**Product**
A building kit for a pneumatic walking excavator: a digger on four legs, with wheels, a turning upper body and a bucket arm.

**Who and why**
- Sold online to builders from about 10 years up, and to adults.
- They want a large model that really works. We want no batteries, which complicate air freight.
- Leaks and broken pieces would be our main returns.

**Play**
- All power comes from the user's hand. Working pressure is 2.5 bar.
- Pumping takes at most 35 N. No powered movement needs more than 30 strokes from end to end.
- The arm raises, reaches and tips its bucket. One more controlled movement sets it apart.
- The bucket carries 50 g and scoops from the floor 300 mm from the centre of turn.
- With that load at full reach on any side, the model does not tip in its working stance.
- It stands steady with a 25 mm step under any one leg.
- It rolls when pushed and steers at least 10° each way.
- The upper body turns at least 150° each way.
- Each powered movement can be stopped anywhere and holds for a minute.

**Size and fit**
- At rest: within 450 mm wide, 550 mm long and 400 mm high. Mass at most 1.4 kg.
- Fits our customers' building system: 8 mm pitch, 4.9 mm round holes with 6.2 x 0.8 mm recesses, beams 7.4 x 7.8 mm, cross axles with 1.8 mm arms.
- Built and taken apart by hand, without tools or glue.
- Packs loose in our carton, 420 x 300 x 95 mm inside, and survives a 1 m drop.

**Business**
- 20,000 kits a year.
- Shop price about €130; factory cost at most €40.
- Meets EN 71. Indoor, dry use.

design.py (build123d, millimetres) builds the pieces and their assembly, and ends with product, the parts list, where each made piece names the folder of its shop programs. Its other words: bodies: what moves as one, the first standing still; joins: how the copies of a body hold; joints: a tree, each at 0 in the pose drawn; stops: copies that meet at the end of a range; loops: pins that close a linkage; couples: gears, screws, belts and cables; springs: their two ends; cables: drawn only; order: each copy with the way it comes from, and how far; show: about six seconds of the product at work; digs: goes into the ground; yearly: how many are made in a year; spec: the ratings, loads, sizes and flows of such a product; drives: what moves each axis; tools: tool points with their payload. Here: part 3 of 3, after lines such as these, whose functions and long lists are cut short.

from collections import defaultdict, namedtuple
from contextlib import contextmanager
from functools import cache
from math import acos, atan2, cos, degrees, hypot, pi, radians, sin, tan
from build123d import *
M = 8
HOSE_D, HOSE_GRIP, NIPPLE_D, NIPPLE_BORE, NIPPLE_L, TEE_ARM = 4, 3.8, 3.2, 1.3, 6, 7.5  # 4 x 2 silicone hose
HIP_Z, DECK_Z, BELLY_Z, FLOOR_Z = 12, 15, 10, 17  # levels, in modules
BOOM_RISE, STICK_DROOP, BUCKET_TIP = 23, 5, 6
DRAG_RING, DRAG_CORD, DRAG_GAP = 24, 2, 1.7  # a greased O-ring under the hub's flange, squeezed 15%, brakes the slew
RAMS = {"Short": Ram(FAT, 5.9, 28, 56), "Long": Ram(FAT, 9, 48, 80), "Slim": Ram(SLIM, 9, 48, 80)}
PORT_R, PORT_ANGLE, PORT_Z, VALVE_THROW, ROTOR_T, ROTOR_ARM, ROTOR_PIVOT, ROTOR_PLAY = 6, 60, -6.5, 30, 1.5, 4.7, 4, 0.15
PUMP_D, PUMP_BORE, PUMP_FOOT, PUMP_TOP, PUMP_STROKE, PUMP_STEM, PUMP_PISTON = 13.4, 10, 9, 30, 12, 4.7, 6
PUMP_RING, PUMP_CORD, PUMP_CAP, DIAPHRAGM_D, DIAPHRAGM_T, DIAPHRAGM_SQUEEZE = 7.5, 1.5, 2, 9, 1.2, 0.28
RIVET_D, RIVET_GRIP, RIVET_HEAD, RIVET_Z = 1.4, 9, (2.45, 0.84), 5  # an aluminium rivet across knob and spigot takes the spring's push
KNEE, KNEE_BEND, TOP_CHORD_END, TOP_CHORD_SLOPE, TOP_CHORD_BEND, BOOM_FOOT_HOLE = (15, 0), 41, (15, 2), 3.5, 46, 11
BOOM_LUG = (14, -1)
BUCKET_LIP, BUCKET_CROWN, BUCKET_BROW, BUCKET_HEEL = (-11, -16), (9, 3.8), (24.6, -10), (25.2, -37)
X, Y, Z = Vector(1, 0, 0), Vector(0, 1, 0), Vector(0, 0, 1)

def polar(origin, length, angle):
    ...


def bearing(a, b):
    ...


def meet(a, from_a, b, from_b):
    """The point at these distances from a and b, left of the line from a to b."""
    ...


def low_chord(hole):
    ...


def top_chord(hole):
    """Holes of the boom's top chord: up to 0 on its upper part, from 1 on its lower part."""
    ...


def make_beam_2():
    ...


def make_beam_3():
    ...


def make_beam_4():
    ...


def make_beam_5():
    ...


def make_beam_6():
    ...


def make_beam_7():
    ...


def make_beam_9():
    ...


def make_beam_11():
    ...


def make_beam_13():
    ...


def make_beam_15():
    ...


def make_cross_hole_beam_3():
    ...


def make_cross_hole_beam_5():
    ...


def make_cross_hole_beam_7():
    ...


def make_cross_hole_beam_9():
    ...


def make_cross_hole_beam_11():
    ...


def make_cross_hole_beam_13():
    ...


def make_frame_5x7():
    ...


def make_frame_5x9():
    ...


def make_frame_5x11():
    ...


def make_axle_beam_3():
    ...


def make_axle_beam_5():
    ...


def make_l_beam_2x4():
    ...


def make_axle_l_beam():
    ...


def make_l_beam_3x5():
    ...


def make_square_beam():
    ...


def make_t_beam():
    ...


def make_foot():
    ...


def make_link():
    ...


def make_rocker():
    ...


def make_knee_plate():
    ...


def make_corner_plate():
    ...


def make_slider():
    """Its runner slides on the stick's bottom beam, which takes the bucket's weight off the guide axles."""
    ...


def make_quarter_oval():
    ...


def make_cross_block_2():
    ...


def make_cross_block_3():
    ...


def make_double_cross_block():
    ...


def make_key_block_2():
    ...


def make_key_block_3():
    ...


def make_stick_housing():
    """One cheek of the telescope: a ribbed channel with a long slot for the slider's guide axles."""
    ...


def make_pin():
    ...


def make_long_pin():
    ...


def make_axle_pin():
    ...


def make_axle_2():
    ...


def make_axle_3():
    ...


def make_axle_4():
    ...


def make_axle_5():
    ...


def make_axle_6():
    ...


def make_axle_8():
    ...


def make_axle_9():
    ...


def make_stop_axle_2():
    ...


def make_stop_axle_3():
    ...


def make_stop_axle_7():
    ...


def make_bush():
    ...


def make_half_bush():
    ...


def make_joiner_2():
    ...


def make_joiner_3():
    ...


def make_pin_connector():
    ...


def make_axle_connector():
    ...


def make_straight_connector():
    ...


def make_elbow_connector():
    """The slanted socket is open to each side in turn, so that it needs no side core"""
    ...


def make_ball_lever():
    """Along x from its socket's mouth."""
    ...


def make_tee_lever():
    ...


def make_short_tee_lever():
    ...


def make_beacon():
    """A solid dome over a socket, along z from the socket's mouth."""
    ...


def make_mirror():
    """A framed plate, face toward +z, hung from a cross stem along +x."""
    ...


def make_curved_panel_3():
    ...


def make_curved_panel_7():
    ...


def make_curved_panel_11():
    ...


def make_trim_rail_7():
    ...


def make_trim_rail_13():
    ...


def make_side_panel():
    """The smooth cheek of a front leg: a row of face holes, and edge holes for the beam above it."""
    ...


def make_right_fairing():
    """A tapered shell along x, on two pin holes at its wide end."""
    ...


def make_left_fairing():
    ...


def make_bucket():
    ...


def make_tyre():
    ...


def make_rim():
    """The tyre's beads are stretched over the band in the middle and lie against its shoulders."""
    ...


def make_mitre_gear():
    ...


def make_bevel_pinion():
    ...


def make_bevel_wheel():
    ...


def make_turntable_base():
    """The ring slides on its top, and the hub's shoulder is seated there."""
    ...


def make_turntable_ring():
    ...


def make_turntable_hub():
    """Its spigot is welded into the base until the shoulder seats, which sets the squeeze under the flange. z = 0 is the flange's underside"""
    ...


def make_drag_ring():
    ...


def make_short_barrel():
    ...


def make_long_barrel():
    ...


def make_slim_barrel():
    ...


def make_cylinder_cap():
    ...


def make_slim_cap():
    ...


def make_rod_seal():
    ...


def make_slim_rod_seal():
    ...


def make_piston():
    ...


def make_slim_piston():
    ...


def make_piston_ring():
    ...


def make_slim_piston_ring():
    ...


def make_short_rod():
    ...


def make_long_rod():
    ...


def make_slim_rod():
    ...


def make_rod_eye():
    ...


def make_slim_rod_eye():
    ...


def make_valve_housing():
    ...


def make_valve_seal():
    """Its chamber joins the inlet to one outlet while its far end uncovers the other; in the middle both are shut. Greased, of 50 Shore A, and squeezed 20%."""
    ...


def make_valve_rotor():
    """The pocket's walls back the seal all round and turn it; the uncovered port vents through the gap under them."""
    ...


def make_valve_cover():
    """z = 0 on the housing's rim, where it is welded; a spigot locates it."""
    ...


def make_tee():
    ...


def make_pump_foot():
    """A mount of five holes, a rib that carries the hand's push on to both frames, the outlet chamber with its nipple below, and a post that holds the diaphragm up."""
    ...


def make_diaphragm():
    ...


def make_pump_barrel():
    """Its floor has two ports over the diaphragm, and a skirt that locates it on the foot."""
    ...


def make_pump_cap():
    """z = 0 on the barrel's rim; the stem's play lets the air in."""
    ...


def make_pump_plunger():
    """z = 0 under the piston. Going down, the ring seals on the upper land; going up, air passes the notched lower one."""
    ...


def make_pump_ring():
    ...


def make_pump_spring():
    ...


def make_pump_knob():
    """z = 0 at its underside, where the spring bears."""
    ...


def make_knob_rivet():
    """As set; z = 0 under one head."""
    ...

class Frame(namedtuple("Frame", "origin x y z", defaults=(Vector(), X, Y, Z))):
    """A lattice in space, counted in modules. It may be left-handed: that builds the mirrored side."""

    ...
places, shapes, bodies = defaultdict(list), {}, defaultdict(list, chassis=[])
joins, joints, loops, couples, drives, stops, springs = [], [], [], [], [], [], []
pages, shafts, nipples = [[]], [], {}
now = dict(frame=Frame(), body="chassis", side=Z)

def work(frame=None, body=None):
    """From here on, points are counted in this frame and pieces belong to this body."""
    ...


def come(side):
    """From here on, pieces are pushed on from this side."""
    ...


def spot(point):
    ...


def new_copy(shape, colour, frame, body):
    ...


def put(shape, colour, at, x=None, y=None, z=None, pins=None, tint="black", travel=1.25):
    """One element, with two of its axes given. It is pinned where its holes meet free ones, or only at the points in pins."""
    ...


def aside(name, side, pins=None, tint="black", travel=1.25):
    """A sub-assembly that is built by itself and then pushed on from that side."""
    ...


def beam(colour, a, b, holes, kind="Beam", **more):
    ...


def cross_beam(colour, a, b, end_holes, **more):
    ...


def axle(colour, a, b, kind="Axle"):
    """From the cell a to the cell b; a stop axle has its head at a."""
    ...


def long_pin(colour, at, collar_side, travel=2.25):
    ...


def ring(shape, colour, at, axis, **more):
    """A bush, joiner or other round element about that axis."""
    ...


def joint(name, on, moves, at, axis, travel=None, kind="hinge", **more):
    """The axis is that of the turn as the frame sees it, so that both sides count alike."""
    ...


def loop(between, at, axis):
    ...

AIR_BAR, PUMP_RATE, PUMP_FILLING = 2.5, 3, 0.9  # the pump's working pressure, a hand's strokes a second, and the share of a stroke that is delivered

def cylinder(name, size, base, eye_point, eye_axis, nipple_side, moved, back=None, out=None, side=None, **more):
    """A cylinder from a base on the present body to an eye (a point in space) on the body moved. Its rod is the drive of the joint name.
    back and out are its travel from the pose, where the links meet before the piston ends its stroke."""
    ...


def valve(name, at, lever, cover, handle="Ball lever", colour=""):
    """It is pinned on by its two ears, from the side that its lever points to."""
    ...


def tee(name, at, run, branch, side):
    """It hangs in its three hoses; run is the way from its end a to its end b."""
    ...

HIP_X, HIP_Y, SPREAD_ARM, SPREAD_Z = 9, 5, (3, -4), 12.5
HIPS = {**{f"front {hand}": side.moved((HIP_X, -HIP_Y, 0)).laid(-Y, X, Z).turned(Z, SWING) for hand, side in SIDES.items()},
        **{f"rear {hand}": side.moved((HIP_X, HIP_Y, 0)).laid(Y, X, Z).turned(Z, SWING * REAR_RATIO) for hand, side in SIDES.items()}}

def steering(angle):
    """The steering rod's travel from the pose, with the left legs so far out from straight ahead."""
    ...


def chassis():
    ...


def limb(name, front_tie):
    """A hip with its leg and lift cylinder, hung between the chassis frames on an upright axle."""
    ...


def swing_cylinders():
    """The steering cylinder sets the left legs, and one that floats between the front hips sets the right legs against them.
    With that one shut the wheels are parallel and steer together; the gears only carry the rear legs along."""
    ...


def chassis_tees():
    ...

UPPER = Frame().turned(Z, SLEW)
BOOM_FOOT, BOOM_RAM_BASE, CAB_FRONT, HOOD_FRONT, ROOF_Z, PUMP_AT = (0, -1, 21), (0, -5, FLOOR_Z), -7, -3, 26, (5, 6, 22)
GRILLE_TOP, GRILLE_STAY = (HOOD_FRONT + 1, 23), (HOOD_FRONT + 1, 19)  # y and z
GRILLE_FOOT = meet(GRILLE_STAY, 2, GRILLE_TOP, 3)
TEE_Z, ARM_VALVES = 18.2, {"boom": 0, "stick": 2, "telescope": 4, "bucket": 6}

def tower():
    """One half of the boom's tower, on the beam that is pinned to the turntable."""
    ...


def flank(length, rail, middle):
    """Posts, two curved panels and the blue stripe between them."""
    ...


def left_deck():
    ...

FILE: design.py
def seat():
    """A cushion of four beams on two runners, and a back of stacked T-beams under a headrest."""
    come(Z)
    for x, y in ((5, 0), (7, 0), (7, -4)):
        long_pin("blue", (x, y, 18), -Z)
    for x in (5, 7):
        beam("blue", (x, -5, 18), (x, 0, 18), Z, pins=(), travel=2.25)
    for y in range(-5, -1):
        beam("blue", (5, y, 19), (7, y, 19), Z, tint="blue")
    for z, dowels in ((19, [(6, 0), (6, -1)]), (20, []), (21, [(5, 0), (7, 0)]), (22, [])):
        put("T-beam", "blue", (6, 0, z), x=X, y=-Y, pins=(), travel=2.25)
        for at in dowels:
            long_pin("blue", (*at, z + 1), -Z)
    beam("blue", (5, 0, 23), (7, 0, 23), Z)


def stay_frame(deck):
    """Its y runs along the link that props the grille's foot."""
    return deck.moved((0, *GRILLE_STAY)).turned(X, bearing(GRILLE_STAY, GRILLE_FOOT))


def hood_front():
    """Counted outward from the machine's middle, like the rest of the right deck."""
    y, deck = HOOD_FRONT, now["frame"]
    cross_beam("yellow", (3, y + 1, FLOOR_Z), (3, y + 1, 23), X)
    come(Y)
    beam("yellow", (3, y + 2, 22), (3, y + 2, 23), Y, tint="yellow")
    come(-Y)
    for z in (18, 20):
        long_pin("yellow", (3, y + 1, z), -Y)
    cross_beam("yellow", (3, y, FLOOR_Z), (3, y, 21), X)
    with aside("hood nose", X, tint="yellow"):
        beam("yellow", (4, y, 18), (8, y, 18), Z)
        with aside("hood bumper", -Z):
            put("Straight connector", "yellow", (5, y, FLOOR_Z), x=X, z=Z)
            come(X)
            put("Axle connector", "yellow", (8, y, FLOOR_Z), x=-X, z=Z)
        come(Z)
        for x in (5, 8):
            axle("black", (x, y, FLOOR_Z), (x, y, 19))
        put("Cross block 2", "black", (4, y, 19), x=Y, z=Z)
        for x in range(5, 9):
            ring("Bush", "black", (x, y, 19), Z)
    with aside("grille", X, tint="yellow"):
        work(raked := deck.moved((0, *GRILLE_TOP)).turned(X, bearing(GRILLE_FOOT, GRILLE_TOP) - 90))
        axle("black", (4.25, 0, -3), (9.25, 0, -3))
        come(X)
        for x in range(4, 9):
            put("Axle connector", "silver", (x, 0, -3), x=Z, z=X, travel=10.25 - x)
        work(stay_frame(deck))
        put("Link", "black", (8.75, 0, 0), x=Y, z=X, travel=1.5)
        work(raked)
        ring("Joiner 2", "black", (10, 0, -3), X)
        come(Z)
        for x in range(4, 9):
            put("Axle connector", "silver", (x, 0, 0), x=-Z, z=X)
        come(X)
        axle("black", (5, 0, 0), (8, 0, 0))
        work(deck._replace(origin=raked.point((0, 0, -3))))
        beam("black", (11.5, 0, 0), (11.5, 0, 2), X, tint="blue")
        beam("black", (12.5, 0, 0), (12.5, 0, 1), X)


def right_deck():
    work(deck := UPPER.laid(-X, Y, Z))
    tower()
    put("Frame 5x9", "yellow", (3, -1, FLOOR_Z), x=Y, y=Z)
    for name, y in ARM_VALVES.items():
        valve(name, (5, y, 22), Z, -Y, "Short tee lever" if name == "boom" else "Tee lever")
        if name == "boom":
            come(-Z)
            put("Frame 5x9", "yellow", (7, -1, FLOOR_Z), x=Y, y=Z)
    for name in ("stick", "telescope"):
        tee(name, (5, ARM_VALVES[name] + 0.8, TEE_Z), X, Z, -Z)
    tee("deck", (0.6, 4, TEE_Z), X, -Y, -X)
    come(X)
    put("L-beam 2x4", "black", (8, -1, GRILLE_STAY[1]), x=Z, y=-Y)
    flank(11, 13, 4)
    with aside("hood front", -Y, pins=()):
        hood_front()
    come(-X)
    work(stay_frame(deck))
    axle("grey", (8, 0, 0), (9, 0, 0), "Stop axle")
    work(deck)
    put("L-beam 2x4", "black", (0, 2, 21), x=-Y, y=-Z, pins=[(0, 1, 21)])


def tail():
    come(Y)
    for x in (-7, -3, 3, 7):
        long_pin("blue", (x, 8, 20), -Y)
        beam("grey", (x, 8, FLOOR_Z), (x, 8, 23), Y, travel=2.25)
    beam("blue", (-7, 9, 20), (7, 9, 20), Y)
    come(-Y)
    beam("grey", (0, 8, FLOOR_Z), (0, 8, 23), Y)
    come(Y)
    beam("blue", (-7, 10, 20), (7, 10, 20), Y, tint="blue")
    for z, up in ((FLOOR_Z, -Z), (23, Z)):
        for x, length in ((-5, 7), (0, 3), (5, 7)):
            put(f"Curved panel {length}", "yellow", (x, 9, z), y=up, z=Y, tint="blue")


# ---------------------------------------------------------------- arm: x along each link, y up, z to the machine's left
BOOM = UPPER.moved(BOOM_FOOT).laid(Y, Z, X).turned(Z, -BOOM_RISE).moved(-Vector(low_chord(BOOM_FOOT_HOLE)))
STICK = UPPER._replace(origin=BOOM.origin).laid(-Y, Z, X).turned(Z, -STICK_DROOP)
STICK_TAIL, TELESCOPE_BASE, TELESCOPE_EYE, BUCKET_RAM_BASE, ROCKER_PIVOT, BUCKET_PIVOT = (-3, 2), (0, 3, 1.07), (10, 3, 1.07), (5, 3), (16, 1), (17, 0)
BUCKET = STICK.moved(BUCKET_PIVOT).turned(Z, -BUCKET_TIP)
LINK_FOOT = polar(BUCKET_PIVOT, 2, -BUCKET_TIP)
LINK_HEAD = meet(ROCKER_PIVOT, 2, LINK_FOOT, 2)
ROCKER = STICK.moved(LINK_HEAD).turned(Z, bearing(ROCKER_PIVOT, LINK_HEAD) + 90)
LINK = STICK.moved(LINK_HEAD).turned(Z, bearing(LINK_HEAD, LINK_FOOT))
BOOM_RANGE, STICK_RANGE, BUCKET_RANGE = (-39, 40), (-62, 25), (-64, 41)
STICK_RAM_BACK, BUCKET_RAM_OUT = -9.7, 14.5


def boom_chords(z):
    beam("yellow", (0, 0, z), (14, 0, z), Z, pins=[(x, 0, z) for x in (3, 9, 11, 13)])
    beam("yellow", (*low_chord(0), z), (*low_chord(12), z), Z, tint="yellow")
    beam("yellow", (*top_chord(-12), z), (*top_chord(0), z), Z, tint="yellow")
    beam("yellow", (*top_chord(1), z), (*top_chord(11), z), Z, tint="yellow")


def boom():
    put("Knee plate", "black", (0, 0, -1), x=X, y=Y)
    come(Z)
    for hole in (0, 2):
        long_pin("blue", (*low_chord(hole), 0), -Z)
    beam("black", low_chord(0), low_chord(2), Z, pins=(), travel=2.25)
    put("Knee plate", "black", (0, 0, 1), x=X, y=Y)
    come(-Z)
    boom_chords(-2)
    come(Z)
    for at in ((3, 0), (9, 0), low_chord(8), top_chord(8)):
        ring("Joiner 3", "black", at, Z)
    boom_chords(2)


def stick():
    beam("yellow", (0, 0), (14, 0), Z)
    come(-Z)
    for x in (1, 2, 12):
        long_pin("blue" if x == 1 else "yellow", (x, 0), -Z)
    for z in (-1, 1):
        put("Stick housing", "yellow", (0, 0, z), x=X, y=Y)
        put("Quarter oval", "yellow", (1, 2, z), x=-X, y=-Y)
        come(Z)
        if z < 0:
            for x in (1, 2):
                long_pin("yellow", (x, 2), -Z)
            beam("yellow", (1, 2), (2, 2), Z, travel=2.25)
            work(body="slider")
            put("Slider", "black", (0, 0), x=X, y=Y)
            work(body="stick")
    for z in (2, -2):
        come(Z * z / 2)
        beam("yellow", (1, 0, z), (1, 1, z), Z, tint="blue")
    put("Axle L-beam", "yellow", (0, 2, -2), x=-X, y=Y, tint="blue")
    work(body="slider")
    beam("black", (3, 3, -1), (5, 3, -1), Z, "Axle beam")
    come(Z)
    for x in (3, 5):
        axle("red" if x == 3 else "grey", (x, 1, -1), (x, 1, 1))


def bucket():
    """The bucket on its pivot, tipped by a rocker and two links."""
    work(ROCKER, "rocker")
    come(Z)
    for at in ((0, 2), (3, 0)):
        axle("grey", (*at, -1), (*at, 1))
    for way in (1, -1):
        work(ROCKER, "rocker")
        come(Z * way)
        for at, colour in (((0, 2), "grey"), ((3, 0), "yellow")):
            ring("Half bush", colour, (*at, 0.75 * way), Z)
        put("Rocker", "black", (0, 0, 1.25 * way), x=X, y=Y)
        work(LINK, "links")
        put("Link", "grey", (0, 0, 1.75 * way), x=X, y=Y)
    come(Z)
    axle("grey", (0, 0, -2), (0, 0, 2))
    for way in (1, -1):
        come(Z * way)
        ring("Half bush", "yellow", (0, 0, 2.25 * way), Z)
    work(BUCKET, "bucket")
    come(-Y)
    put("Bucket", "", (0, 0), x=X, y=Y, travel=2)
    come(Y)
    for way in (1, -1):
        ring("Half bush", "grey", (2, 0, 1.25 * way), Z, travel=2)
    come(-Z)
    axle("grey", (2, 0, -1.5), (2, 0, 1.5))
    work(STICK, "slider")
    axle("grey", (*BUCKET_PIVOT, -0.5), (*BUCKET_PIVOT, 0.5))


def arm():
    work(BOOM, "boom")
    with aside("boom", Y, travel=4):
        boom()
    joint("boom", "upper body", "boom", low_chord(BOOM_FOOT_HOLE), -Z, BOOM_RANGE)
    work(UPPER, "upper body")
    come(X)
    axle("black", Vector(BOOM_FOOT) - X * 2, Vector(BOOM_FOOT) + X * 2)
    seat()
    cylinder("boom", "Long", BOOM_RAM_BASE, BOOM.point(BOOM_LUG), X, Y, "boom", side=-Y)
    come(-X)
    axle("black", Vector(BOOM_RAM_BASE) - X * 2, Vector(BOOM_RAM_BASE) + X * 2)
    work(BOOM, "boom")
    come(Z)
    axle("grey", (*BOOM_LUG, -1), (*BOOM_LUG, 1))
    work(STICK, "stick")
    with aside("stick", X, travel=5):
        stick()
        work(body="slider")
        cylinder("bucket", "Slim", BUCKET_RAM_BASE, ROCKER.point((3, 0)), Z, Y, "rocker", out=BUCKET_RAM_OUT)
        come(Z)
        axle("grey", (*BUCKET_RAM_BASE, 0), (*BUCKET_RAM_BASE, -1), "Stop axle")
        for y in (1, 2):
            long_pin("blue", (14, y, 1), -Z)
        beam("black", (14, 1, 1), (14, 2, 1), Z, travel=2.25)
        with aside("telescope drive", Z):
            work(body="stick")
            cylinder("telescope", "Slim", TELESCOPE_BASE, STICK.point(TELESCOPE_EYE), Z, Y, "slider")
            work(body="slider")
            come(-Z)
            axle("tan", (*TELESCOPE_EYE[:2], 1), (*TELESCOPE_EYE[:2], 2), "Stop axle")
            come(Z)
            put("L-beam 3x5", "black", (14, 3, 2), x=-X, y=-Y)
        work(body="stick")
        put("Axle L-beam", "yellow", (0, 2, 2), x=-X, y=Y, tint="blue")
        come(Y)
        for z in (0, -1):
            ring("Bush", "yellow", (*TELESCOPE_BASE[:2], z), Z)
        come(Z)
        axle("red", (*TELESCOPE_BASE[:2], -2), (*TELESCOPE_BASE[:2], 2))
        bucket()
    come(Z)
    axle("blue", (0, 0, -2), (0, 0, 2))
    joint("stick", "boom", "stick", (0, 0), Z, STICK_RANGE)
    joint("telescope", "stick", "slider", (0, 1), X, (0, RAMS["Slim"].stroke), "slide")
    joint("bucket", "slider", "bucket", BUCKET_PIVOT, Z, BUCKET_RANGE)
    joint("rocker", "slider", "rocker", ROCKER_PIVOT, Z)
    joint("links", "bucket", "links", LINK_FOOT, Z)
    loop(["links", "rocker"], LINK_HEAD, Z)
    work(BOOM, "boom")
    cylinder("stick", "Long", top_chord(-1), STICK.point(STICK_TAIL), Z, Y, "stick", back=STICK_RAM_BACK)
    work(BOOM.moved(top_chord(-1)), "boom")
    come(Z)
    axle("white", (0, 0, -2), (0, 0, 2))
    work(STICK, "stick")
    axle("grey", (*STICK_TAIL, -2), (*STICK_TAIL, 2))


# ---------------------------------------------------------------- pins and order
def hold_on_shafts(copies):
    """Joins each axle to the cross holes and each long pin to the round holes that it fills; returns the places taken.
    An axle's press is a grip by friction that the builder pushes home and pulls apart by hand"""
    found, taken = defaultdict(list), set()
    for copy in copies:
        for hole in copy.holes:
            found[spot(hole.point)].append((copy, hole))
    for bar, count, kind, how in shafts:
        for k in range(1, 4 * count):
            taken.add(place := spot(bar.frame.point((k / 4 - count / 2, 0, 0))))
            for copy, hole in found[place]:
                if hole.kind == kind and [bar.name, copy.name, how] not in joins:
                    joins.append([bar.name, copy.name, how])
    return taken


def pins_for(step, built, taken):
    """Fits the pins that hold a step to what is built: for each two pieces, in the outermost pairs of free holes that meet."""
    pairs, names = defaultdict(list), []
    for copy in step.copies if step.pins != () else ():
        for hole in copy.holes:
            under = spot(hole.point - step.side * M)
            if under in built and abs(hole.axis.dot(step.side)) > 0.99 and not {under, spot(hole.point)} & taken and (not step.pins or spot(hole.point) in step.pins):
                other, mate = built[under]
                if other.body == copy.body and abs(mate.axis.dot(step.side)) > 0.99:
                    pairs[copy.name, other.name].append((copy, hole, other, mate))
    for found in pairs.values():
        found.sort(key=lambda pair: spot(pair[1].point))
        for copy, hole, other, mate in found if step.pins or len(found) < 3 else (found[0], found[-1]):
            shape, colour = {2: ("Pin", step.tint), 1: ("Axle pin", step.tint), 0: ("Axle 2", "black")}[[hole.kind, mate.kind].count("round")]
            x, key = (step.side, mate.key) if mate.kind == "cross" else (-step.side, hole.key)
            names.append(new_copy(shape, colour, Frame((hole.point + mate.point) / 2, x, key.cross(x), key), copy.body).name)
            joins.extend([names[-1], c.name, "snap" if h.kind == "round" else "press"] for c, h in ((copy, hole), (other, mate)))
            taken.update((spot(hole.point), spot(mate.point)))
    return names


def written(page, taken):
    steps, built = [], {}
    for step in page:
        way = {"from": [round(v, 6) for v in step.side]}
        if step.group:
            steps.append({"group": step.group, "steps": written(step.inner, taken)})
        if fitted := pins_for(step, built, taken):
            steps.append({"put": fitted, **way, "travel": 1.25 * M})
        steps.append({"put": [f"@{step.group}" if step.group else step.copies[0].name], **({**way, "travel": step.travel} if step is not page[0] else {})})
        built.update((spot(hole.point), (copy, hole)) for copy in step.copies for hole in copy.holes)
    return steps


tie = chassis()
for limb_name in HIPS:
    limb(limb_name, tie)
swing_cylinders()
chassis_tees()
work(UPPER, "upper body")
with aside("right deck", Z, travel=3):
    right_deck()
with aside("left deck", Z, travel=3):
    left_deck()
tail()
arm()
order = written(pages[0], hold_on_shafts([copy for step in pages[0] for copy in step.copies]))


# ---------------------------------------------------------------- hoses
HOSE_FRAMES = defaultdict(Frame, {"upper body": UPPER, "boom": BOOM, "stick": STICK, "slider": STICK})


def guide(name, hole):
    """The way through one of the two holes of a front hip's hose guide."""
    hip = HIPS[name]
    return [(f"{name} hip", hip.point((SPREAD_ARM[0] + end, SPREAD_ARM[1] + hole, DECK_Z)), hip.x) for end in (-0.6, 0.6)]


def hose(start, end, *runs):
    """From nipple to nipple. A run is a guide, or a body and the points that the hose passes on it."""
    (body, tip, out), (far_body, far_tip, far_out) = nipples[start], nipples[end]
    way = [(body, tip - out * HOSE_GRIP, out), (body, tip, out)]
    for run in runs:
        way += run if isinstance(run, list) else [(run[0], HOSE_FRAMES[run[0]].point(p), None) for p in run[1:]]
    way += [(far_body, far_tip, -far_out), (far_body, far_tip - far_out * HOSE_GRIP, -far_out)]
    headings = [heading or ((point - way[k - 1][1]).normalized() + (way[k + 1][1] - point).normalized()).normalized() for k, (_, point, heading) in enumerate(way)]
    return {"d": HOSE_D, "finish": "#2aa5dc plastic", "through": [[on, list(point), list(heading)] for (on, point, _), heading in zip(way, headings)]}


# The only supply is air at 2.5 bar from the hand pump, about 1 cm3 a stroke; there is nothing electric. There is no relief valve: at about twice that, a hose lifts off its nipple.
# Pump -> four tees -> the boom, stick, telescope and bucket valves, and one hose down through the turntable -> four tees -> the five chassis valves.
# Each valve feeds its port a or b and vents the other; centred, it shuts both, which stops its cylinder and holds it on the trapped air.
# Each rear leg has a valve of its own. The front pair shares one through two tees and so balances like a rocking axle: the machine stands on three points,
cables = [
    hose("pump", "pump tee a", ("upper body", (5.4, 5.2, 18.5))),
    hose("pump tee branch", "chassis tee branch", ("upper body", (1.8, 0.9, 18.5), (0.6, -0.1, 17.9)), ("chassis", (0, -0.4, 16.8))),
    hose("pump tee b", "deck tee a"),
    hose("telescope tee branch", "telescope valve in"),
    hose("stick tee branch", "stick valve in"),
    hose("deck tee b", "telescope tee a", ("upper body", (-3.5, 4.7, 18.2))),
    hose("deck tee branch", "stick tee a", ("upper body", (-1.4, 1.9, 18.1))),
    hose("telescope tee b", "boom valve in", ("upper body", (-7.6, 3.8, 18.1), (-7.4, 1.8, 17.8), (-5.8, 0.7, 18.2))),
    hose("stick tee b", "bucket valve in", ("upper body", (-7.8, 3.7, 18.5), (-7.9, 5.3, 18), (-5.7, 6.6, 18))),
    hose("chassis tee b", "rear left lift valve in", ("chassis", (3.3, 0.2, 13.3))),
    hose("chassis tee a", "right tee a"),
    hose("right tee b", "rear right lift valve in"),
    hose("right tee branch", "upper tee a", ("chassis", (-3, -2.6, 13.2), (-1.7, -3.2, 12.8), (-0.5, -2.7, 12.4))),
    hose("upper tee b", "spread valve in"),
    hose("upper tee branch", "lower tee branch"),
    hose("lower tee a", "front lift valve in"),
    hose("lower tee b", "steering valve in"),
    hose("front lift valve a", "front down tee branch", ("chassis", (1.3, -1.3, 10), (2.8, -0.9, 10), (4.1, -1.8, 10.4), (4.2, -4.2, 11.3), (4.1, -4.9, 11.7)),
         ("front right swing barrel", (3.5, -9.5, 15), (3.1, -11, 14.5))),
    hose("front lift valve b", "front up tee branch", ("chassis", (-1.9, -0.7, 10.2), (-4, -0.6, 10.8), (-5, -2.2, 11.7), (-3.6, -4.7, 12.7)),
         ("front right swing barrel", (0.7, -8.9, 13.9))),
    hose("front down tee b", "front left lift base", ("front right swing barrel", (5.4, -11.1, 13), (5.3, -8.2, 15.4)), ("front left hip", (6.8, -7.1, 15.6)),
         guide("front left", 2), ("front left lift barrel", (11.4, -10.7, 16.2))),
    hose("front up tee b", "front left lift head", ("front right swing barrel", (3.3, -10.6, 14), (5.2, -8.7, 15.8)), ("front left hip", (6.8, -8, 15.3)), guide("front left", 1),
         ("front left hip", (11.1, -12.4, 15)), ("front left leg", (13.6, -13, 14))),
    hose("front down tee a", "front right lift base", ("front right swing barrel", (-0.4, -11.1, 13.1)), ("chassis", (-3.6, -7.8, 14.2), (-6, -6.7, 14.4)),
         guide("front right", 2), ("front right lift barrel", (-11.4, -10.7, 16.2))),
    hose("front up tee a", "front right lift head", ("front right swing barrel", (-1.3, -10.7, 14.1)), ("chassis", (-4.6, -7.1, 15)),
         guide("front right", 1), ("front right hip", (-10, -12.4, 14.9)), ("front right leg", (-12.3, -14.1, 14.9), (-13.8, -13.8, 13.9))),
    hose("rear left lift valve a", "rear left lift base", ("chassis", (5.2, 1.5, 13.1), (4.6, 5.1, 12.8), (4.6, 7.2, 12.8)), ("rear left hip", (6.8, 12.3, 16.3)),
         ("rear left lift barrel", (9.6, 11.9, 16.8))),
    hose("rear left lift valve b", "rear left lift head", ("chassis", (4.6, 0, 13.8), (3.8, 1.3, 13.7), (4.5, 4.6, 12.2), (5.2, 8, 12.4)),
         ("rear left leg", (8.6, 13.7, 14.4)), ("rear left lift barrel", (11.1, 15.3, 13.4))),
    hose("rear right lift valve b", "rear right lift base", ("chassis", (-5.2, 1.5, 13.1), (-4.6, 5.1, 12.8), (-4.6, 7.2, 12.8)), ("rear right hip", (-6.8, 12.3, 16.3)),
         ("rear right lift barrel", (-9.6, 11.9, 16.8))),
    hose("rear right lift valve a", "rear right lift head", ("chassis", (-4.6, 0, 13.8), (-3.8, 1.3, 13.7), (-4.5, 4.6, 12.2), (-5.2, 8, 12.4)),
         ("rear right leg", (-8.6, 13.7, 14.4)), ("rear right lift barrel", (-11.1, 15.3, 13.4))),
    hose("spread valve b", "front right swing base", ("chassis", (0.6, 1.1, 12.4), (0.6, -1.7, 13.1), (1, -3.8, 13.1), (1.2, -4.5, 12.9)),
         ("front right swing barrel", (3.2, -9.4, 9.8), (3.6, -12.7, 9.9), (5.2, -13.4, 11.5))),
    hose("spread valve a", "front right swing head", ("chassis", (-0.7, 0.2, 11.6), (-0.4, -0.8, 11.5), (0.2, -2.9, 11.7)),
         ("front right swing barrel", (-1.8, -7.8, 12.4), (-4.3, -10.9, 13.4), (-3.5, -13.1, 13), (-1.4, -13.3, 12.6))),
    hose("steering valve a", "front left swing base", ("chassis", (-0.5, 1.1, 10.8), (0.4, 0.4, 11.6))),
    hose("steering valve b", "front left swing head", ("chassis", (0.7, 1.3, 10.3), (0.7, -2.1, 11.3), (1.7, -3.1, 11.8))),
    hose("boom valve b", "boom base", ("upper body", (-3.2, 0.9, 18.2), (-0.7, 0.1, 18.2), (0, -1.3, 18.5))),
    hose("boom valve a", "boom head", ("upper body", (-5, 1.6, 18.2), (-3.3, 1.9, 18.2), (-1.9, 1.1, 21.3), (-1.1, 0, 23.3), (-0.5, -1.4, 24.3), (-0.1, -2.9, 24.9))),
    hose("stick valve b", "stick base", ("upper body", (-3.5, 2.7, 18.7), (-2, 2.2, 19.2), (-2.1, 1.8, 22.8), (-1.4, 1.5, 25.4)),
         ("boom", (22.6, -0.2, -0.4), (21.3, 1.4, 0.3), (19.8, 2.8, 0.4), (17.8, 4.2, 0.1)), ("stick barrel", (0.5, -4.3, 36.1))),
    hose("stick valve a", "stick head", ("upper body", (-4.7, 2.1, 18.5), (-2.6, 2.2, 19.5), (-1.8, 2.5, 21.5), (-0.8, 2.2, 24), (0.2, 1.3, 26.3)),
         ("boom", (21.2, 0.2, 1), (18.7, 1.7, 1.5), (16.3, 3.1, 1.4), (14.2, 4.3, 0.8), (12, 5.7, -0.1)), ("stick barrel", (0.2, -8.8, 40.3))),

    hose("telescope valve b", "telescope base", ("upper body", (-2.7, 3.5, 18.3), (-1.7, 3, 22.3), (-1.5, 2.7, 23.6), (-0.9, 1.4, 25.3), (-0.7, -0.4, 26.8)),
         ("boom", (19.6, -0.9, -0.6), (17, 0.4, -0.1), (15.1, 0.8, 0), (13.6, 0.5, 0), (11.9, -0.2, 0.1), (9.9, -0.8, 0.4), (8.2, -0.6, 0.6), (6, 0.6, 0.1), (4.4, 1.7, -0.8), (3.2, 2.2, -1.8), (1.2, 2.2, -2.8)),
         ("stick", (-1.1, 2.2, -3), (-0.7, 3, -2.8), (-0.6, 4.6, -2.2), (-0.4, 7.8, -0.8)), ("telescope barrel", (3.7, -20.5, 44.1))),
    hose("telescope valve a", "telescope head", ("upper body", (-5, 4, 18.2), (-3.4, 3.3, 18.3), (-1.7, 3.6, 21.6), (-0.7, 3, 23.4), (0.3, 1.8, 25.1), (0.7, 0.5, 26.8)),
         ("boom", (20.3, -0.1, 0.7), (18.2, 0.9, 0.4), (16.4, 1.3, 0.1), (14.9, 1.3, -0.2), (13.4, 0.9, -0.5), (12.1, 0.8, -0.7), (10.6, 0.9, -0.8), (8.7, 1.3, -0.9), (6.9, 1.9, -1.1), (5.3, 2.4, -1.6), (3.6, 2.8, -2.3)),
         ("stick", (-2.7, 1.8, -3.1), (-0.9, 2.3, -3.5), (1.4, 2.3, -3.2), (4.3, 1.9, -2.4), (6.4, 1.7, -2.1), (8.8, 2.1, -2), (11.7, 4.1, -1), (11, 6.6, 0.6), (8.7, 6.5, 1))),
    hose("bucket valve b", "bucket base", ("upper body", (-3.3, 6.2, 18), (-0.7, 5.9, 18.5), (-0.1, 5, 21.9), (-1.1, 3.3, 24.4), (-1.7, 1.7, 25.9), (-1.8, 0.2, 27.4)),
         ("boom", (19.9, 0.1, -1.7), (18.2, 1.2, -1.6), (16.5, 2.2, -1.7), (14.9, 2.8, -1.8), (13.1, 3, -1.8), (11.2, 2.9, -1.8), (9.2, 2.7, -1.9), (7, 2.6, -2.3), (4, 3.1, -2.9)),
         ("stick", (-3.2, 2.4, -2.8), (-2.1, 3.4, -2.4), (-1.3, 4.1, -1.9), (-0.3, 5, -1.5), (1.4, 6, -1.2)), ("slider", (4.6, 6.7, -0.3))),
    hose("bucket valve a", "bucket head", ("upper body", (-5, 5.8, 18.1), (-3.1, 5.2, 18.1), (-1.9, 4.6, 20.7), (-1.7, 4.1, 23.2), (-1.7, 3.5, 25.1), (-1.7, 2.5, 26.9)),
         ("boom", (21.8, 0.5, -1.8), (19.2, 1.4, -1.9), (17, 2.5, -2.1), (15.1, 3.1, -2.2), (13.1, 3.3, -2.3), (10.9, 3.1, -2.3), (8.4, 3, -2.4), (5.8, 3.3, -2.7)),
         ("stick", (-4.3, 2.1, -3.1), (-2.1, 3.5, -3.2), (0.1, 4.2, -3), (1.5, 4.5, -2.8), (2.7, 4.9, -2.5), (4.2, 5.3, -2.2)), ("slider", (7.7, 6.7, -2), (11.4, 7.1, -1.4))),
]
COLOURS = {"yellow": "#f2d21b", "grey": "#b4b7bb", "dark grey": "#5a5c60", "black": "#1e1e20", "blue": "#1b9ad6", "red": "#d0141c",
           "tan": "#c9b47c", "brown": "#9a6420", "white": "#eeeeee", "silver": "#8e9196"}
ACETAL = ("Pin", "Long pin", "Axle pin", "Piston", "Slim piston", "Slim cap", "Slider", "Pump plunger", "Tee", "Turntable ring")
FILLED = ("Mitre gear", "Bevel pinion", "Bevel wheel", "Axle 6", "Axle 9", "Axle 8", "Stop axle 7", "Valve rotor")  # they carry the swing's torque, a wheel, or a hand's force
RUBBER = {"Tyre": "rubber NR", **dict.fromkeys(("Piston ring", "Slim piston ring", "Rod seal", "Slim rod seal", "Valve seal", "Diaphragm"), "rubber NBR")}
O_RINGS = {"Pump ring": (PUMP_RING, PUMP_CORD), "Drag ring": (DRAG_RING, DRAG_CORD)}
OWN_COLOUR = {"Short barrel": "yellow", "Long barrel": "yellow", "Slim barrel": "yellow", "Ball lever": "red", "Tee lever": "red", "Short tee lever": "red", "Mirror": "white", "Tee": "grey",
              "Valve housing": "dark grey", "Valve cover": "dark grey", "Valve rotor": "grey", "Turntable base": "grey", "Turntable hub": "grey"}


def material(shape):
    if shape in RUBBER:
        return RUBBER[shape]
    if shape in FILLED:
        return "PA6-GF30"
    if shape in ACETAL or shape[:-2] in ("Axle", "Stop axle"):
        return "acetal (POM)"
    return "stainless steel 304" if shape.endswith(" rod") else {"Pump spring": "spring steel", "Beacon": "PC"}.get(shape, "ABS")


def folder(shape):
    return shape.lower().replace(" ", "_").replace("-", "_")


def listed(shape, colour):
    if shape in O_RINGS:
        return {"bought": "ORING {}x{}".format(*O_RINGS[shape]), "material": "rubber NBR", "finish": "black rubber"}
    if shape == "Knob rivet":
        return {"bought": f"RIVET {RIVET_D}x{RIVET_GRIP}", "material": "aluminium 5052-H32", "finish": "black paint"}
    finish = "black rubber" if shape in RUBBER else "blackened steel" if shape == "Pump spring" else "stainless steel" if "steel" in material(shape) else "#f07a14 plastic" if shape == "Beacon" else f"{COLOURS[colour or OWN_COLOUR.get(shape, 'black')]} plastic"
    return {"folder": folder(shape), "material": material(shape), "finish": finish}


SHOW_SPREAD = -36


def levers(**ways):
    return {f"{name.replace('_', ' ')} lever": way * VALVE_THROW for name, way in ways.items()}


def rods(**travels):
    return {f"{name.replace('_', ' ')} rod": travel for name, travel in travels.items()}


def in_mouth(name):
    _, tip, out = nipples[name]
    return list(tip - out)


if __name__ == "__main__":
    assembly = Compound(children=[
        *[at * make_axle_2() for at in places["Axle 2 black"]],  # Axle 2 black
        *[at * make_axle_2() for at in places["Axle 2 grey"]],  # Axle 2 grey
        *[at * make_axle_2() for at in places["Axle 2 red"]],  # Axle 2 red
        *[at * make_axle_3() for at in places["Axle 3 black"]],  # Axle 3 black
        *[at * make_axle_3() for at in places["Axle 3 dark grey"]],  # Axle 3 dark grey
        *[at * make_axle_3() for at in places["Axle 3 grey"]],  # Axle 3 grey
        *[at * make_axle_3() for at in places["Axle 3 red"]],  # Axle 3 red
        *[at * make_axle_3() for at in places["Axle 3 tan"]],  # Axle 3 tan
        *[at * make_axle_4() for at in places["Axle 4 black"]],  # Axle 4 black
        *[at * make_axle_4() for at in places["Axle 4 blue"]],  # Axle 4 blue
        *[at * make_axle_4() for at in places["Axle 4 brown"]],  # Axle 4 brown
        *[at * make_axle_4() for at in places["Axle 4 grey"]],  # Axle 4 grey
        *[at * make_axle_4() for at in places["Axle 4 red"]],  # Axle 4 red
        *[at * make_axle_5() for at in places["Axle 5 black"]],  # Axle 5 black
        *[at * make_axle_5() for at in places["Axle 5 blue"]],  # Axle 5 blue
        *[at * make_axle_5() for at in places["Axle 5 grey"]],  # Axle 5 grey
        *[at * make_axle_5() for at in places["Axle 5 red"]],  # Axle 5 red
        *[at * make_axle_5() for at in places["Axle 5 white"]],  # Axle 5 white
        *[at * make_axle_6() for at in places["Axle 6 black"]],  # Axle 6 black
        *[at * make_axle_6() for at in places["Axle 6 dark grey"]],  # Axle 6 dark grey
        *[at * make_axle_8() for at in places["Axle 8 black"]],  # Axle 8 black
        *[at * make_axle_9() for at in places["Axle 9 grey"]],  # Axle 9 grey
        *[at * make_axle_l_beam() for at in places["Axle L-beam yellow"]],  # Axle L-beam yellow
        *[at * make_axle_beam_3() for at in places["Axle beam 3 black"]],  # Axle beam 3 black
        *[at * make_axle_beam_5() for at in places["Axle beam 5 grey"]],  # Axle beam 5 grey
        *[at * make_axle_connector() for at in places["Axle connector black"]],  # Axle connector black
        *[at * make_axle_connector() for at in places["Axle connector silver"]],  # Axle connector silver
        *[at * make_axle_connector() for at in places["Axle connector yellow"]],  # Axle connector yellow
        *[at * make_axle_pin() for at in places["Axle pin black"]],  # Axle pin black
        *[at * make_axle_pin() for at in places["Axle pin blue"]],  # Axle pin blue
        *[at * make_axle_pin() for at in places["Axle pin yellow"]],  # Axle pin yellow
        *[at * make_ball_lever() for at in places["Ball lever"]],  # Ball lever
        *[at * make_ball_lever() for at in places["Ball lever black"]],  # Ball lever black
        *[at * make_beacon() for at in places["Beacon"]],  # Beacon
        *[at * make_beam_2() for at in places["Beam 2 black"]],  # Beam 2 black
        *[at * make_beam_2() for at in places["Beam 2 grey"]],  # Beam 2 grey
        *[at * make_beam_2() for at in places["Beam 2 yellow"]],  # Beam 2 yellow
        *[at * make_beam_3() for at in places["Beam 3 black"]],  # Beam 3 black
        *[at * make_beam_3() for at in places["Beam 3 blue"]],  # Beam 3 blue
        *[at * make_beam_3() for at in places["Beam 3 grey"]],  # Beam 3 grey
        *[at * make_beam_4() for at in places["Beam 4 black"]],  # Beam 4 black
        *[at * make_beam_5() for at in places["Beam 5 black"]],  # Beam 5 black
        *[at * make_beam_5() for at in places["Beam 5 grey"]],  # Beam 5 grey
        *[at * make_beam_5() for at in places["Beam 5 yellow"]],  # Beam 5 yellow
        *[at * make_beam_6() for at in places["Beam 6 black"]],  # Beam 6 black
        *[at * make_beam_6() for at in places["Beam 6 blue"]],  # Beam 6 blue
        *[at * make_beam_6() for at in places["Beam 6 dark grey"]],  # Beam 6 dark grey
        *[at * make_beam_7() for at in places["Beam 7 grey"]],  # Beam 7 grey
        *[at * make_beam_7() for at in places["Beam 7 yellow"]],  # Beam 7 yellow
        *[at * make_beam_9() for at in places["Beam 9 black"]],  # Beam 9 black
        *[at * make_beam_9() for at in places["Beam 9 grey"]],  # Beam 9 grey
        *[at * make_beam_11() for at in places["Beam 11 black"]],  # Beam 11 black
        *[at * make_beam_11() for at in places["Beam 11 dark grey"]],  # Beam 11 dark grey
        *[at * make_beam_11() for at in places["Beam 11 grey"]],  # Beam 11 grey
        *[at * make_beam_11() for at in places["Beam 11 yellow"]],  # Beam 11 yellow
        *[at * make_beam_13() for at in places["Beam 13 grey"]],  # Beam 13 grey
        *[at * make_beam_13() for at in places["Beam 13 yellow"]],  # Beam 13 yellow
        *[at * make_beam_15() for at in places["Beam 15 blue"]],  # Beam 15 blue
        *[at * make_beam_15() for at in places["Beam 15 yellow"]],  # Beam 15 yellow
        *[at * make_bevel_pinion() for at in places["Bevel pinion"]],  # Bevel pinion
        *[at * make_bevel_wheel() for at in places["Bevel wheel"]],  # Bevel wheel
        *[at * make_bucket() for at in places["Bucket"]],  # Bucket
        *[at * make_bush() for at in places["Bush black"]],  # Bush black
        *[at * make_bush() for at in places["Bush grey"]],  # Bush grey
        *[at * make_bush() for at in places["Bush red"]],  # Bush red
        *[at * make_bush() for at in places["Bush yellow"]],  # Bush yellow
        *[at * make_corner_plate() for at in places["Corner plate black"]],  # Corner plate black
        *[at * make_corner_plate() for at in places["Corner plate grey"]],  # Corner plate grey
        *[at * make_cross_block_2() for at in places["Cross block 2 black"]],  # Cross block 2 black
        *[at * make_cross_block_2() for at in places["Cross block 2 grey"]],  # Cross block 2 grey
        *[at * make_cross_block_3() for at in places["Cross block 3 black"]],  # Cross block 3 black
        *[at * make_cross_block_3() for at in places["Cross block 3 dark grey"]],  # Cross block 3 dark grey
        *[at * make_cross_block_3() for at in places["Cross block 3 grey"]],  # Cross block 3 grey
        *[at * make_cross_hole_beam_3() for at in places["Cross-hole beam 3 grey"]],  # Cross-hole beam 3 grey
        *[at * make_cross_hole_beam_5() for at in places["Cross-hole beam 5 black"]],  # Cross-hole beam 5 black
        *[at * make_cross_hole_beam_5() for at in places["Cross-hole beam 5 yellow"]],  # Cross-hole beam 5 yellow
        *[at * make_cross_hole_beam_7() for at in places["Cross-hole beam 7 grey"]],  # Cross-hole beam 7 grey
        *[at * make_cross_hole_beam_7() for at in places["Cross-hole beam 7 yellow"]],  # Cross-hole beam 7 yellow
        *[at * make_cross_hole_beam_9() for at in places["Cross-hole beam 9 grey"]],  # Cross-hole beam 9 grey
        *[at * make_cross_hole_beam_11() for at in places["Cross-hole beam 11 black"]],  # Cross-hole beam 11 black
        *[at * make_cross_hole_beam_11() for at in places["Cross-hole beam 11 dark grey"]],  # Cross-hole beam 11 dark grey
        *[at * make_cross_hole_beam_11() for at in places["Cross-hole beam 11 grey"]],  # Cross-hole beam 11 grey
        *[at * make_cross_hole_beam_13() for at in places["Cross-hole beam 13 black"]],  # Cross-hole beam 13 black
        *[at * make_curved_panel_3() for at in places["Curved panel 3 yellow"]],  # Curved panel 3 yellow
        *[at * make_curved_panel_7() for at in places["Curved panel 7 yellow"]],  # Curved panel 7 yellow
        *[at * make_curved_panel_11() for at in places["Curved panel 11 yellow"]],  # Curved panel 11 yellow
        *[at * make_cylinder_cap() for at in places["Cylinder cap"]],  # Cylinder cap
        *[at * make_diaphragm() for at in places["Diaphragm"]],  # Diaphragm
        *[at * make_double_cross_block() for at in places["Double cross block grey"]],  # Double cross block grey
        *[at * make_drag_ring() for at in places["Drag ring"]],  # Drag ring
        *[at * make_elbow_connector() for at in places["Elbow connector black"]],  # Elbow connector black
        *[at * make_elbow_connector() for at in places["Elbow connector grey"]],  # Elbow connector grey
        *[at * make_foot() for at in places["Foot black"]],  # Foot black
        *[at * make_frame_5x7() for at in places["Frame 5x7 black"]],  # Frame 5x7 black
        *[at * make_frame_5x7() for at in places["Frame 5x7 grey"]],  # Frame 5x7 grey
        *[at * make_frame_5x9() for at in places["Frame 5x9 yellow"]],  # Frame 5x9 yellow
        *[at * make_frame_5x11() for at in places["Frame 5x11 dark grey"]],  # Frame 5x11 dark grey
        *[at * make_frame_5x11() for at in places["Frame 5x11 grey"]],  # Frame 5x11 grey
        *[at * make_half_bush() for at in places["Half bush grey"]],  # Half bush grey
        *[at * make_half_bush() for at in places["Half bush red"]],  # Half bush red
        *[at * make_half_bush() for at in places["Half bush yellow"]],  # Half bush yellow
        *[at * make_joiner_2() for at in places["Joiner 2 black"]],  # Joiner 2 black
        *[at * make_joiner_2() for at in places["Joiner 2 grey"]],  # Joiner 2 grey
        *[at * make_joiner_3() for at in places["Joiner 3 black"]],  # Joiner 3 black
        *[at * make_joiner_3() for at in places["Joiner 3 grey"]],  # Joiner 3 grey
        *[at * make_key_block_2() for at in places["Key block 2 black"]],  # Key block 2 black
        *[at * make_key_block_3() for at in places["Key block 3 grey"]],  # Key block 3 grey
        *[at * make_knee_plate() for at in places["Knee plate black"]],  # Knee plate black
        *[at * make_knob_rivet() for at in places["Knob rivet"]],  # Knob rivet
        *[at * make_l_beam_2x4() for at in places["L-beam 2x4 black"]],  # L-beam 2x4 black
        *[at * make_l_beam_3x5() for at in places["L-beam 3x5 black"]],  # L-beam 3x5 black
        *[at * make_left_fairing() for at in places["Left fairing grey"]],  # Left fairing grey
        *[at * make_link() for at in places["Link black"]],  # Link black
        *[at * make_link() for at in places["Link grey"]],  # Link grey
        *[at * make_long_barrel() for at in places["Long barrel"]],  # Long barrel
        *[at * make_long_pin() for at in places["Long pin black"]],  # Long pin black
        *[at * make_long_pin() for at in places["Long pin blue"]],  # Long pin blue
        *[at * make_long_pin() for at in places["Long pin grey"]],  # Long pin grey
        *[at * make_long_pin() for at in places["Long pin red"]],  # Long pin red
        *[at * make_long_pin() for at in places["Long pin yellow"]],  # Long pin yellow
        *[at * make_long_rod() for at in places["Long rod"]],  # Long rod
        *[at * make_mirror() for at in places["Mirror"]],  # Mirror
        *[at * make_mitre_gear() for at in places["Mitre gear"]],  # Mitre gear
        *[at * make_pin() for at in places["Pin black"]],  # Pin black
        *[at * make_pin() for at in places["Pin blue"]],  # Pin blue
        *[at * make_pin_connector() for at in places["Pin connector grey"]],  # Pin connector grey
        *[at * make_pin() for at in places["Pin grey"]],  # Pin grey
        *[at * make_pin() for at in places["Pin red"]],  # Pin red
        *[at * make_pin() for at in places["Pin yellow"]],  # Pin yellow
        *[at * make_piston() for at in places["Piston"]],  # Piston
        *[at * make_piston_ring() for at in places["Piston ring"]],  # Piston ring
        *[at * make_pump_barrel() for at in places["Pump barrel"]],  # Pump barrel
        *[at * make_pump_cap() for at in places["Pump cap"]],  # Pump cap
        *[at * make_pump_foot() for at in places["Pump foot"]],  # Pump foot
        *[at * make_pump_knob() for at in places["Pump knob"]],  # Pump knob
        *[at * make_pump_plunger() for at in places["Pump plunger"]],  # Pump plunger
        *[at * make_pump_ring() for at in places["Pump ring"]],  # Pump ring
        *[at * make_pump_spring() for at in places["Pump spring"]],  # Pump spring
        *[at * make_quarter_oval() for at in places["Quarter oval yellow"]],  # Quarter oval yellow
        *[at * make_right_fairing() for at in places["Right fairing grey"]],  # Right fairing grey
        *[at * make_rim() for at in places["Rim"]],  # Rim
        *[at * make_rocker() for at in places["Rocker black"]],  # Rocker black
        *[at * make_rod_eye() for at in places["Rod eye"]],  # Rod eye
        *[at * make_rod_seal() for at in places["Rod seal"]],  # Rod seal
        *[at * make_short_barrel() for at in places["Short barrel"]],  # Short barrel
        *[at * make_short_rod() for at in places["Short rod"]],  # Short rod
        *[at * make_short_tee_lever() for at in places["Short tee lever"]],  # Short tee lever
        *[at * make_side_panel() for at in places["Side panel grey"]],  # Side panel grey
        *[at * make_slider() for at in places["Slider black"]],  # Slider black
        *[at * make_slim_barrel() for at in places["Slim barrel"]],  # Slim barrel
        *[at * make_slim_cap() for at in places["Slim cap"]],  # Slim cap
        *[at * make_slim_piston() for at in places["Slim piston"]],  # Slim piston
        *[at * make_slim_piston_ring() for at in places["Slim piston ring"]],  # Slim piston ring
        *[at * make_slim_rod() for at in places["Slim rod"]],  # Slim rod
        *[at * make_slim_rod_eye() for at in places["Slim rod eye"]],  # Slim rod eye
        *[at * make_slim_rod_seal() for at in places["Slim rod seal"]],  # Slim rod seal
        *[at * make_square_beam() for at in places["Square beam grey"]],  # Square beam grey
        *[at * make_stick_housing() for at in places["Stick housing yellow"]],  # Stick housing yellow
        *[at * make_stop_axle_2() for at in places["Stop axle 2 grey"]],  # Stop axle 2 grey
        *[at * make_stop_axle_2() for at in places["Stop axle 2 tan"]],  # Stop axle 2 tan
        *[at * make_stop_axle_3() for at in places["Stop axle 3 grey"]],  # Stop axle 3 grey
        *[at * make_stop_axle_7() for at in places["Stop axle 7 black"]],  # Stop axle 7 black
        *[at * make_straight_connector() for at in places["Straight connector yellow"]],  # Straight connector yellow
        *[at * make_t_beam() for at in places["T-beam black"]],  # T-beam black
        *[at * make_t_beam() for at in places["T-beam blue"]],  # T-beam blue
        *[at * make_t_beam() for at in places["T-beam grey"]],  # T-beam grey
        *[at * make_tee() for at in places["Tee"]],  # Tee
        *[at * make_tee_lever() for at in places["Tee lever"]],  # Tee lever
        *[at * make_trim_rail_7() for at in places["Trim rail 7 blue"]],  # Trim rail 7 blue
        *[at * make_trim_rail_13() for at in places["Trim rail 13 blue"]],  # Trim rail 13 blue
        *[at * make_turntable_base() for at in places["Turntable base"]],  # Turntable base
        *[at * make_turntable_hub() for at in places["Turntable hub"]],  # Turntable hub
        *[at * make_turntable_ring() for at in places["Turntable ring"]],  # Turntable ring
        *[at * make_tyre() for at in places["Tyre"]],  # Tyre
        *[at * make_valve_cover() for at in places["Valve cover"]],  # Valve cover
        *[at * make_valve_housing() for at in places["Valve housing"]],  # Valve housing
        *[at * make_valve_rotor() for at in places["Valve rotor"]],  # Valve rotor
        *[at * make_valve_seal() for at in places["Valve seal"]],  # Valve seal
    ])

product = {
    "name": "Pneumatic walking excavator building kit",
    "yearly": 20000,
    "pieces": {piece: listed(*shape) for piece, shape in shapes.items()},
    "bodies": dict(bodies),
    "joins": joins,
    "joints": joints,
    "stops": stops,
    "loops": loops,
    "couples": couples,
    "springs": springs,
    "drives": drives,
    "tools": [{"on": "Bucket-1", "at": list(BUCKET.point((BUCKET_HEEL[0] / M, BUCKET_HEEL[1] / M))), "payload_kg": 0.05}],
    "cables": cables,  # hoses: each end is stretched over its nipple, though drawn at its free size
    "order": order,
    "digs": ["Bucket-1"],
    "show": [
        {"move": {"pump": PUMP_STROKE, **levers(boom=-1, telescope=1, bucket=-1)}, "seconds": 0.25},
        {"move": {"pump": 0, **rods(boom=-26, telescope=44, bucket=-12)}, "seconds": 1},
        {"move": {"pump": PUMP_STROKE, **rods(stick=20, telescope=16, bucket=13), **levers(boom=0, stick=1, telescope=-1, bucket=1)}, "seconds": 0.9},
        {"move": {"pump": 0, "slew": 55, **rods(boom=5), **levers(boom=1, stick=0, telescope=0, bucket=0)}, "seconds": 1},
        {"move": {"pump": PUMP_STROKE, **rods(stick=0, bucket=-12), **levers(boom=0, stick=-1, bucket=-1)}, "seconds": 0.6},
        {"move": {"pump": 0, "slew": 0, **rods(boom=0, telescope=0, bucket=0, front_right_swing=SHOW_SPREAD, front_left_swing=steering(10)), **{f"{leg} lift rod": -4 for leg in HIPS},
                  **levers(stick=0, bucket=0, spread=-1, steering=1, front_lift=1, rear_left_lift=1, rear_right_lift=-1)}, "seconds": 1.1},
        {"move": {"pump": PUMP_STROKE, **rods(front_right_swing=SHOW_SPREAD, front_left_swing=steering(-10)), **levers(spread=0, front_lift=0, rear_left_lift=0, rear_right_lift=0)}, "seconds": 0.6},
        {"move": {"pump": 0, **rods(front_right_swing=0, front_left_swing=0), **{f"{leg} lift rod": 0 for leg in HIPS},
                  **levers(spread=1, steering=-1, front_lift=-1, rear_left_lift=-1, rear_right_lift=1)}, "seconds": 0.9},
        {"move": levers(spread=0, steering=0, front_lift=0, rear_left_lift=0, rear_right_lift=0), "seconds": 0.2},
    ],
    "spec": {
        "grams": 1150,
        "loads": [{"in": "Long barrel-4", "bar": AIR_BAR}, {"on": "Bucket-1", "newtons": 0.5, "way": [0, 0, -1]}],
        "flows": [{"of": "air", "bar": AIR_BAR, "in": in_mouth("boom valve in"), "out": in_mouth(f"boom valve {port}"), "open": levers(boom=way), "shut": levers(boom=0), "bore": 1}
                  for port, way in (("a", -1), ("b", 1))],
    },
}
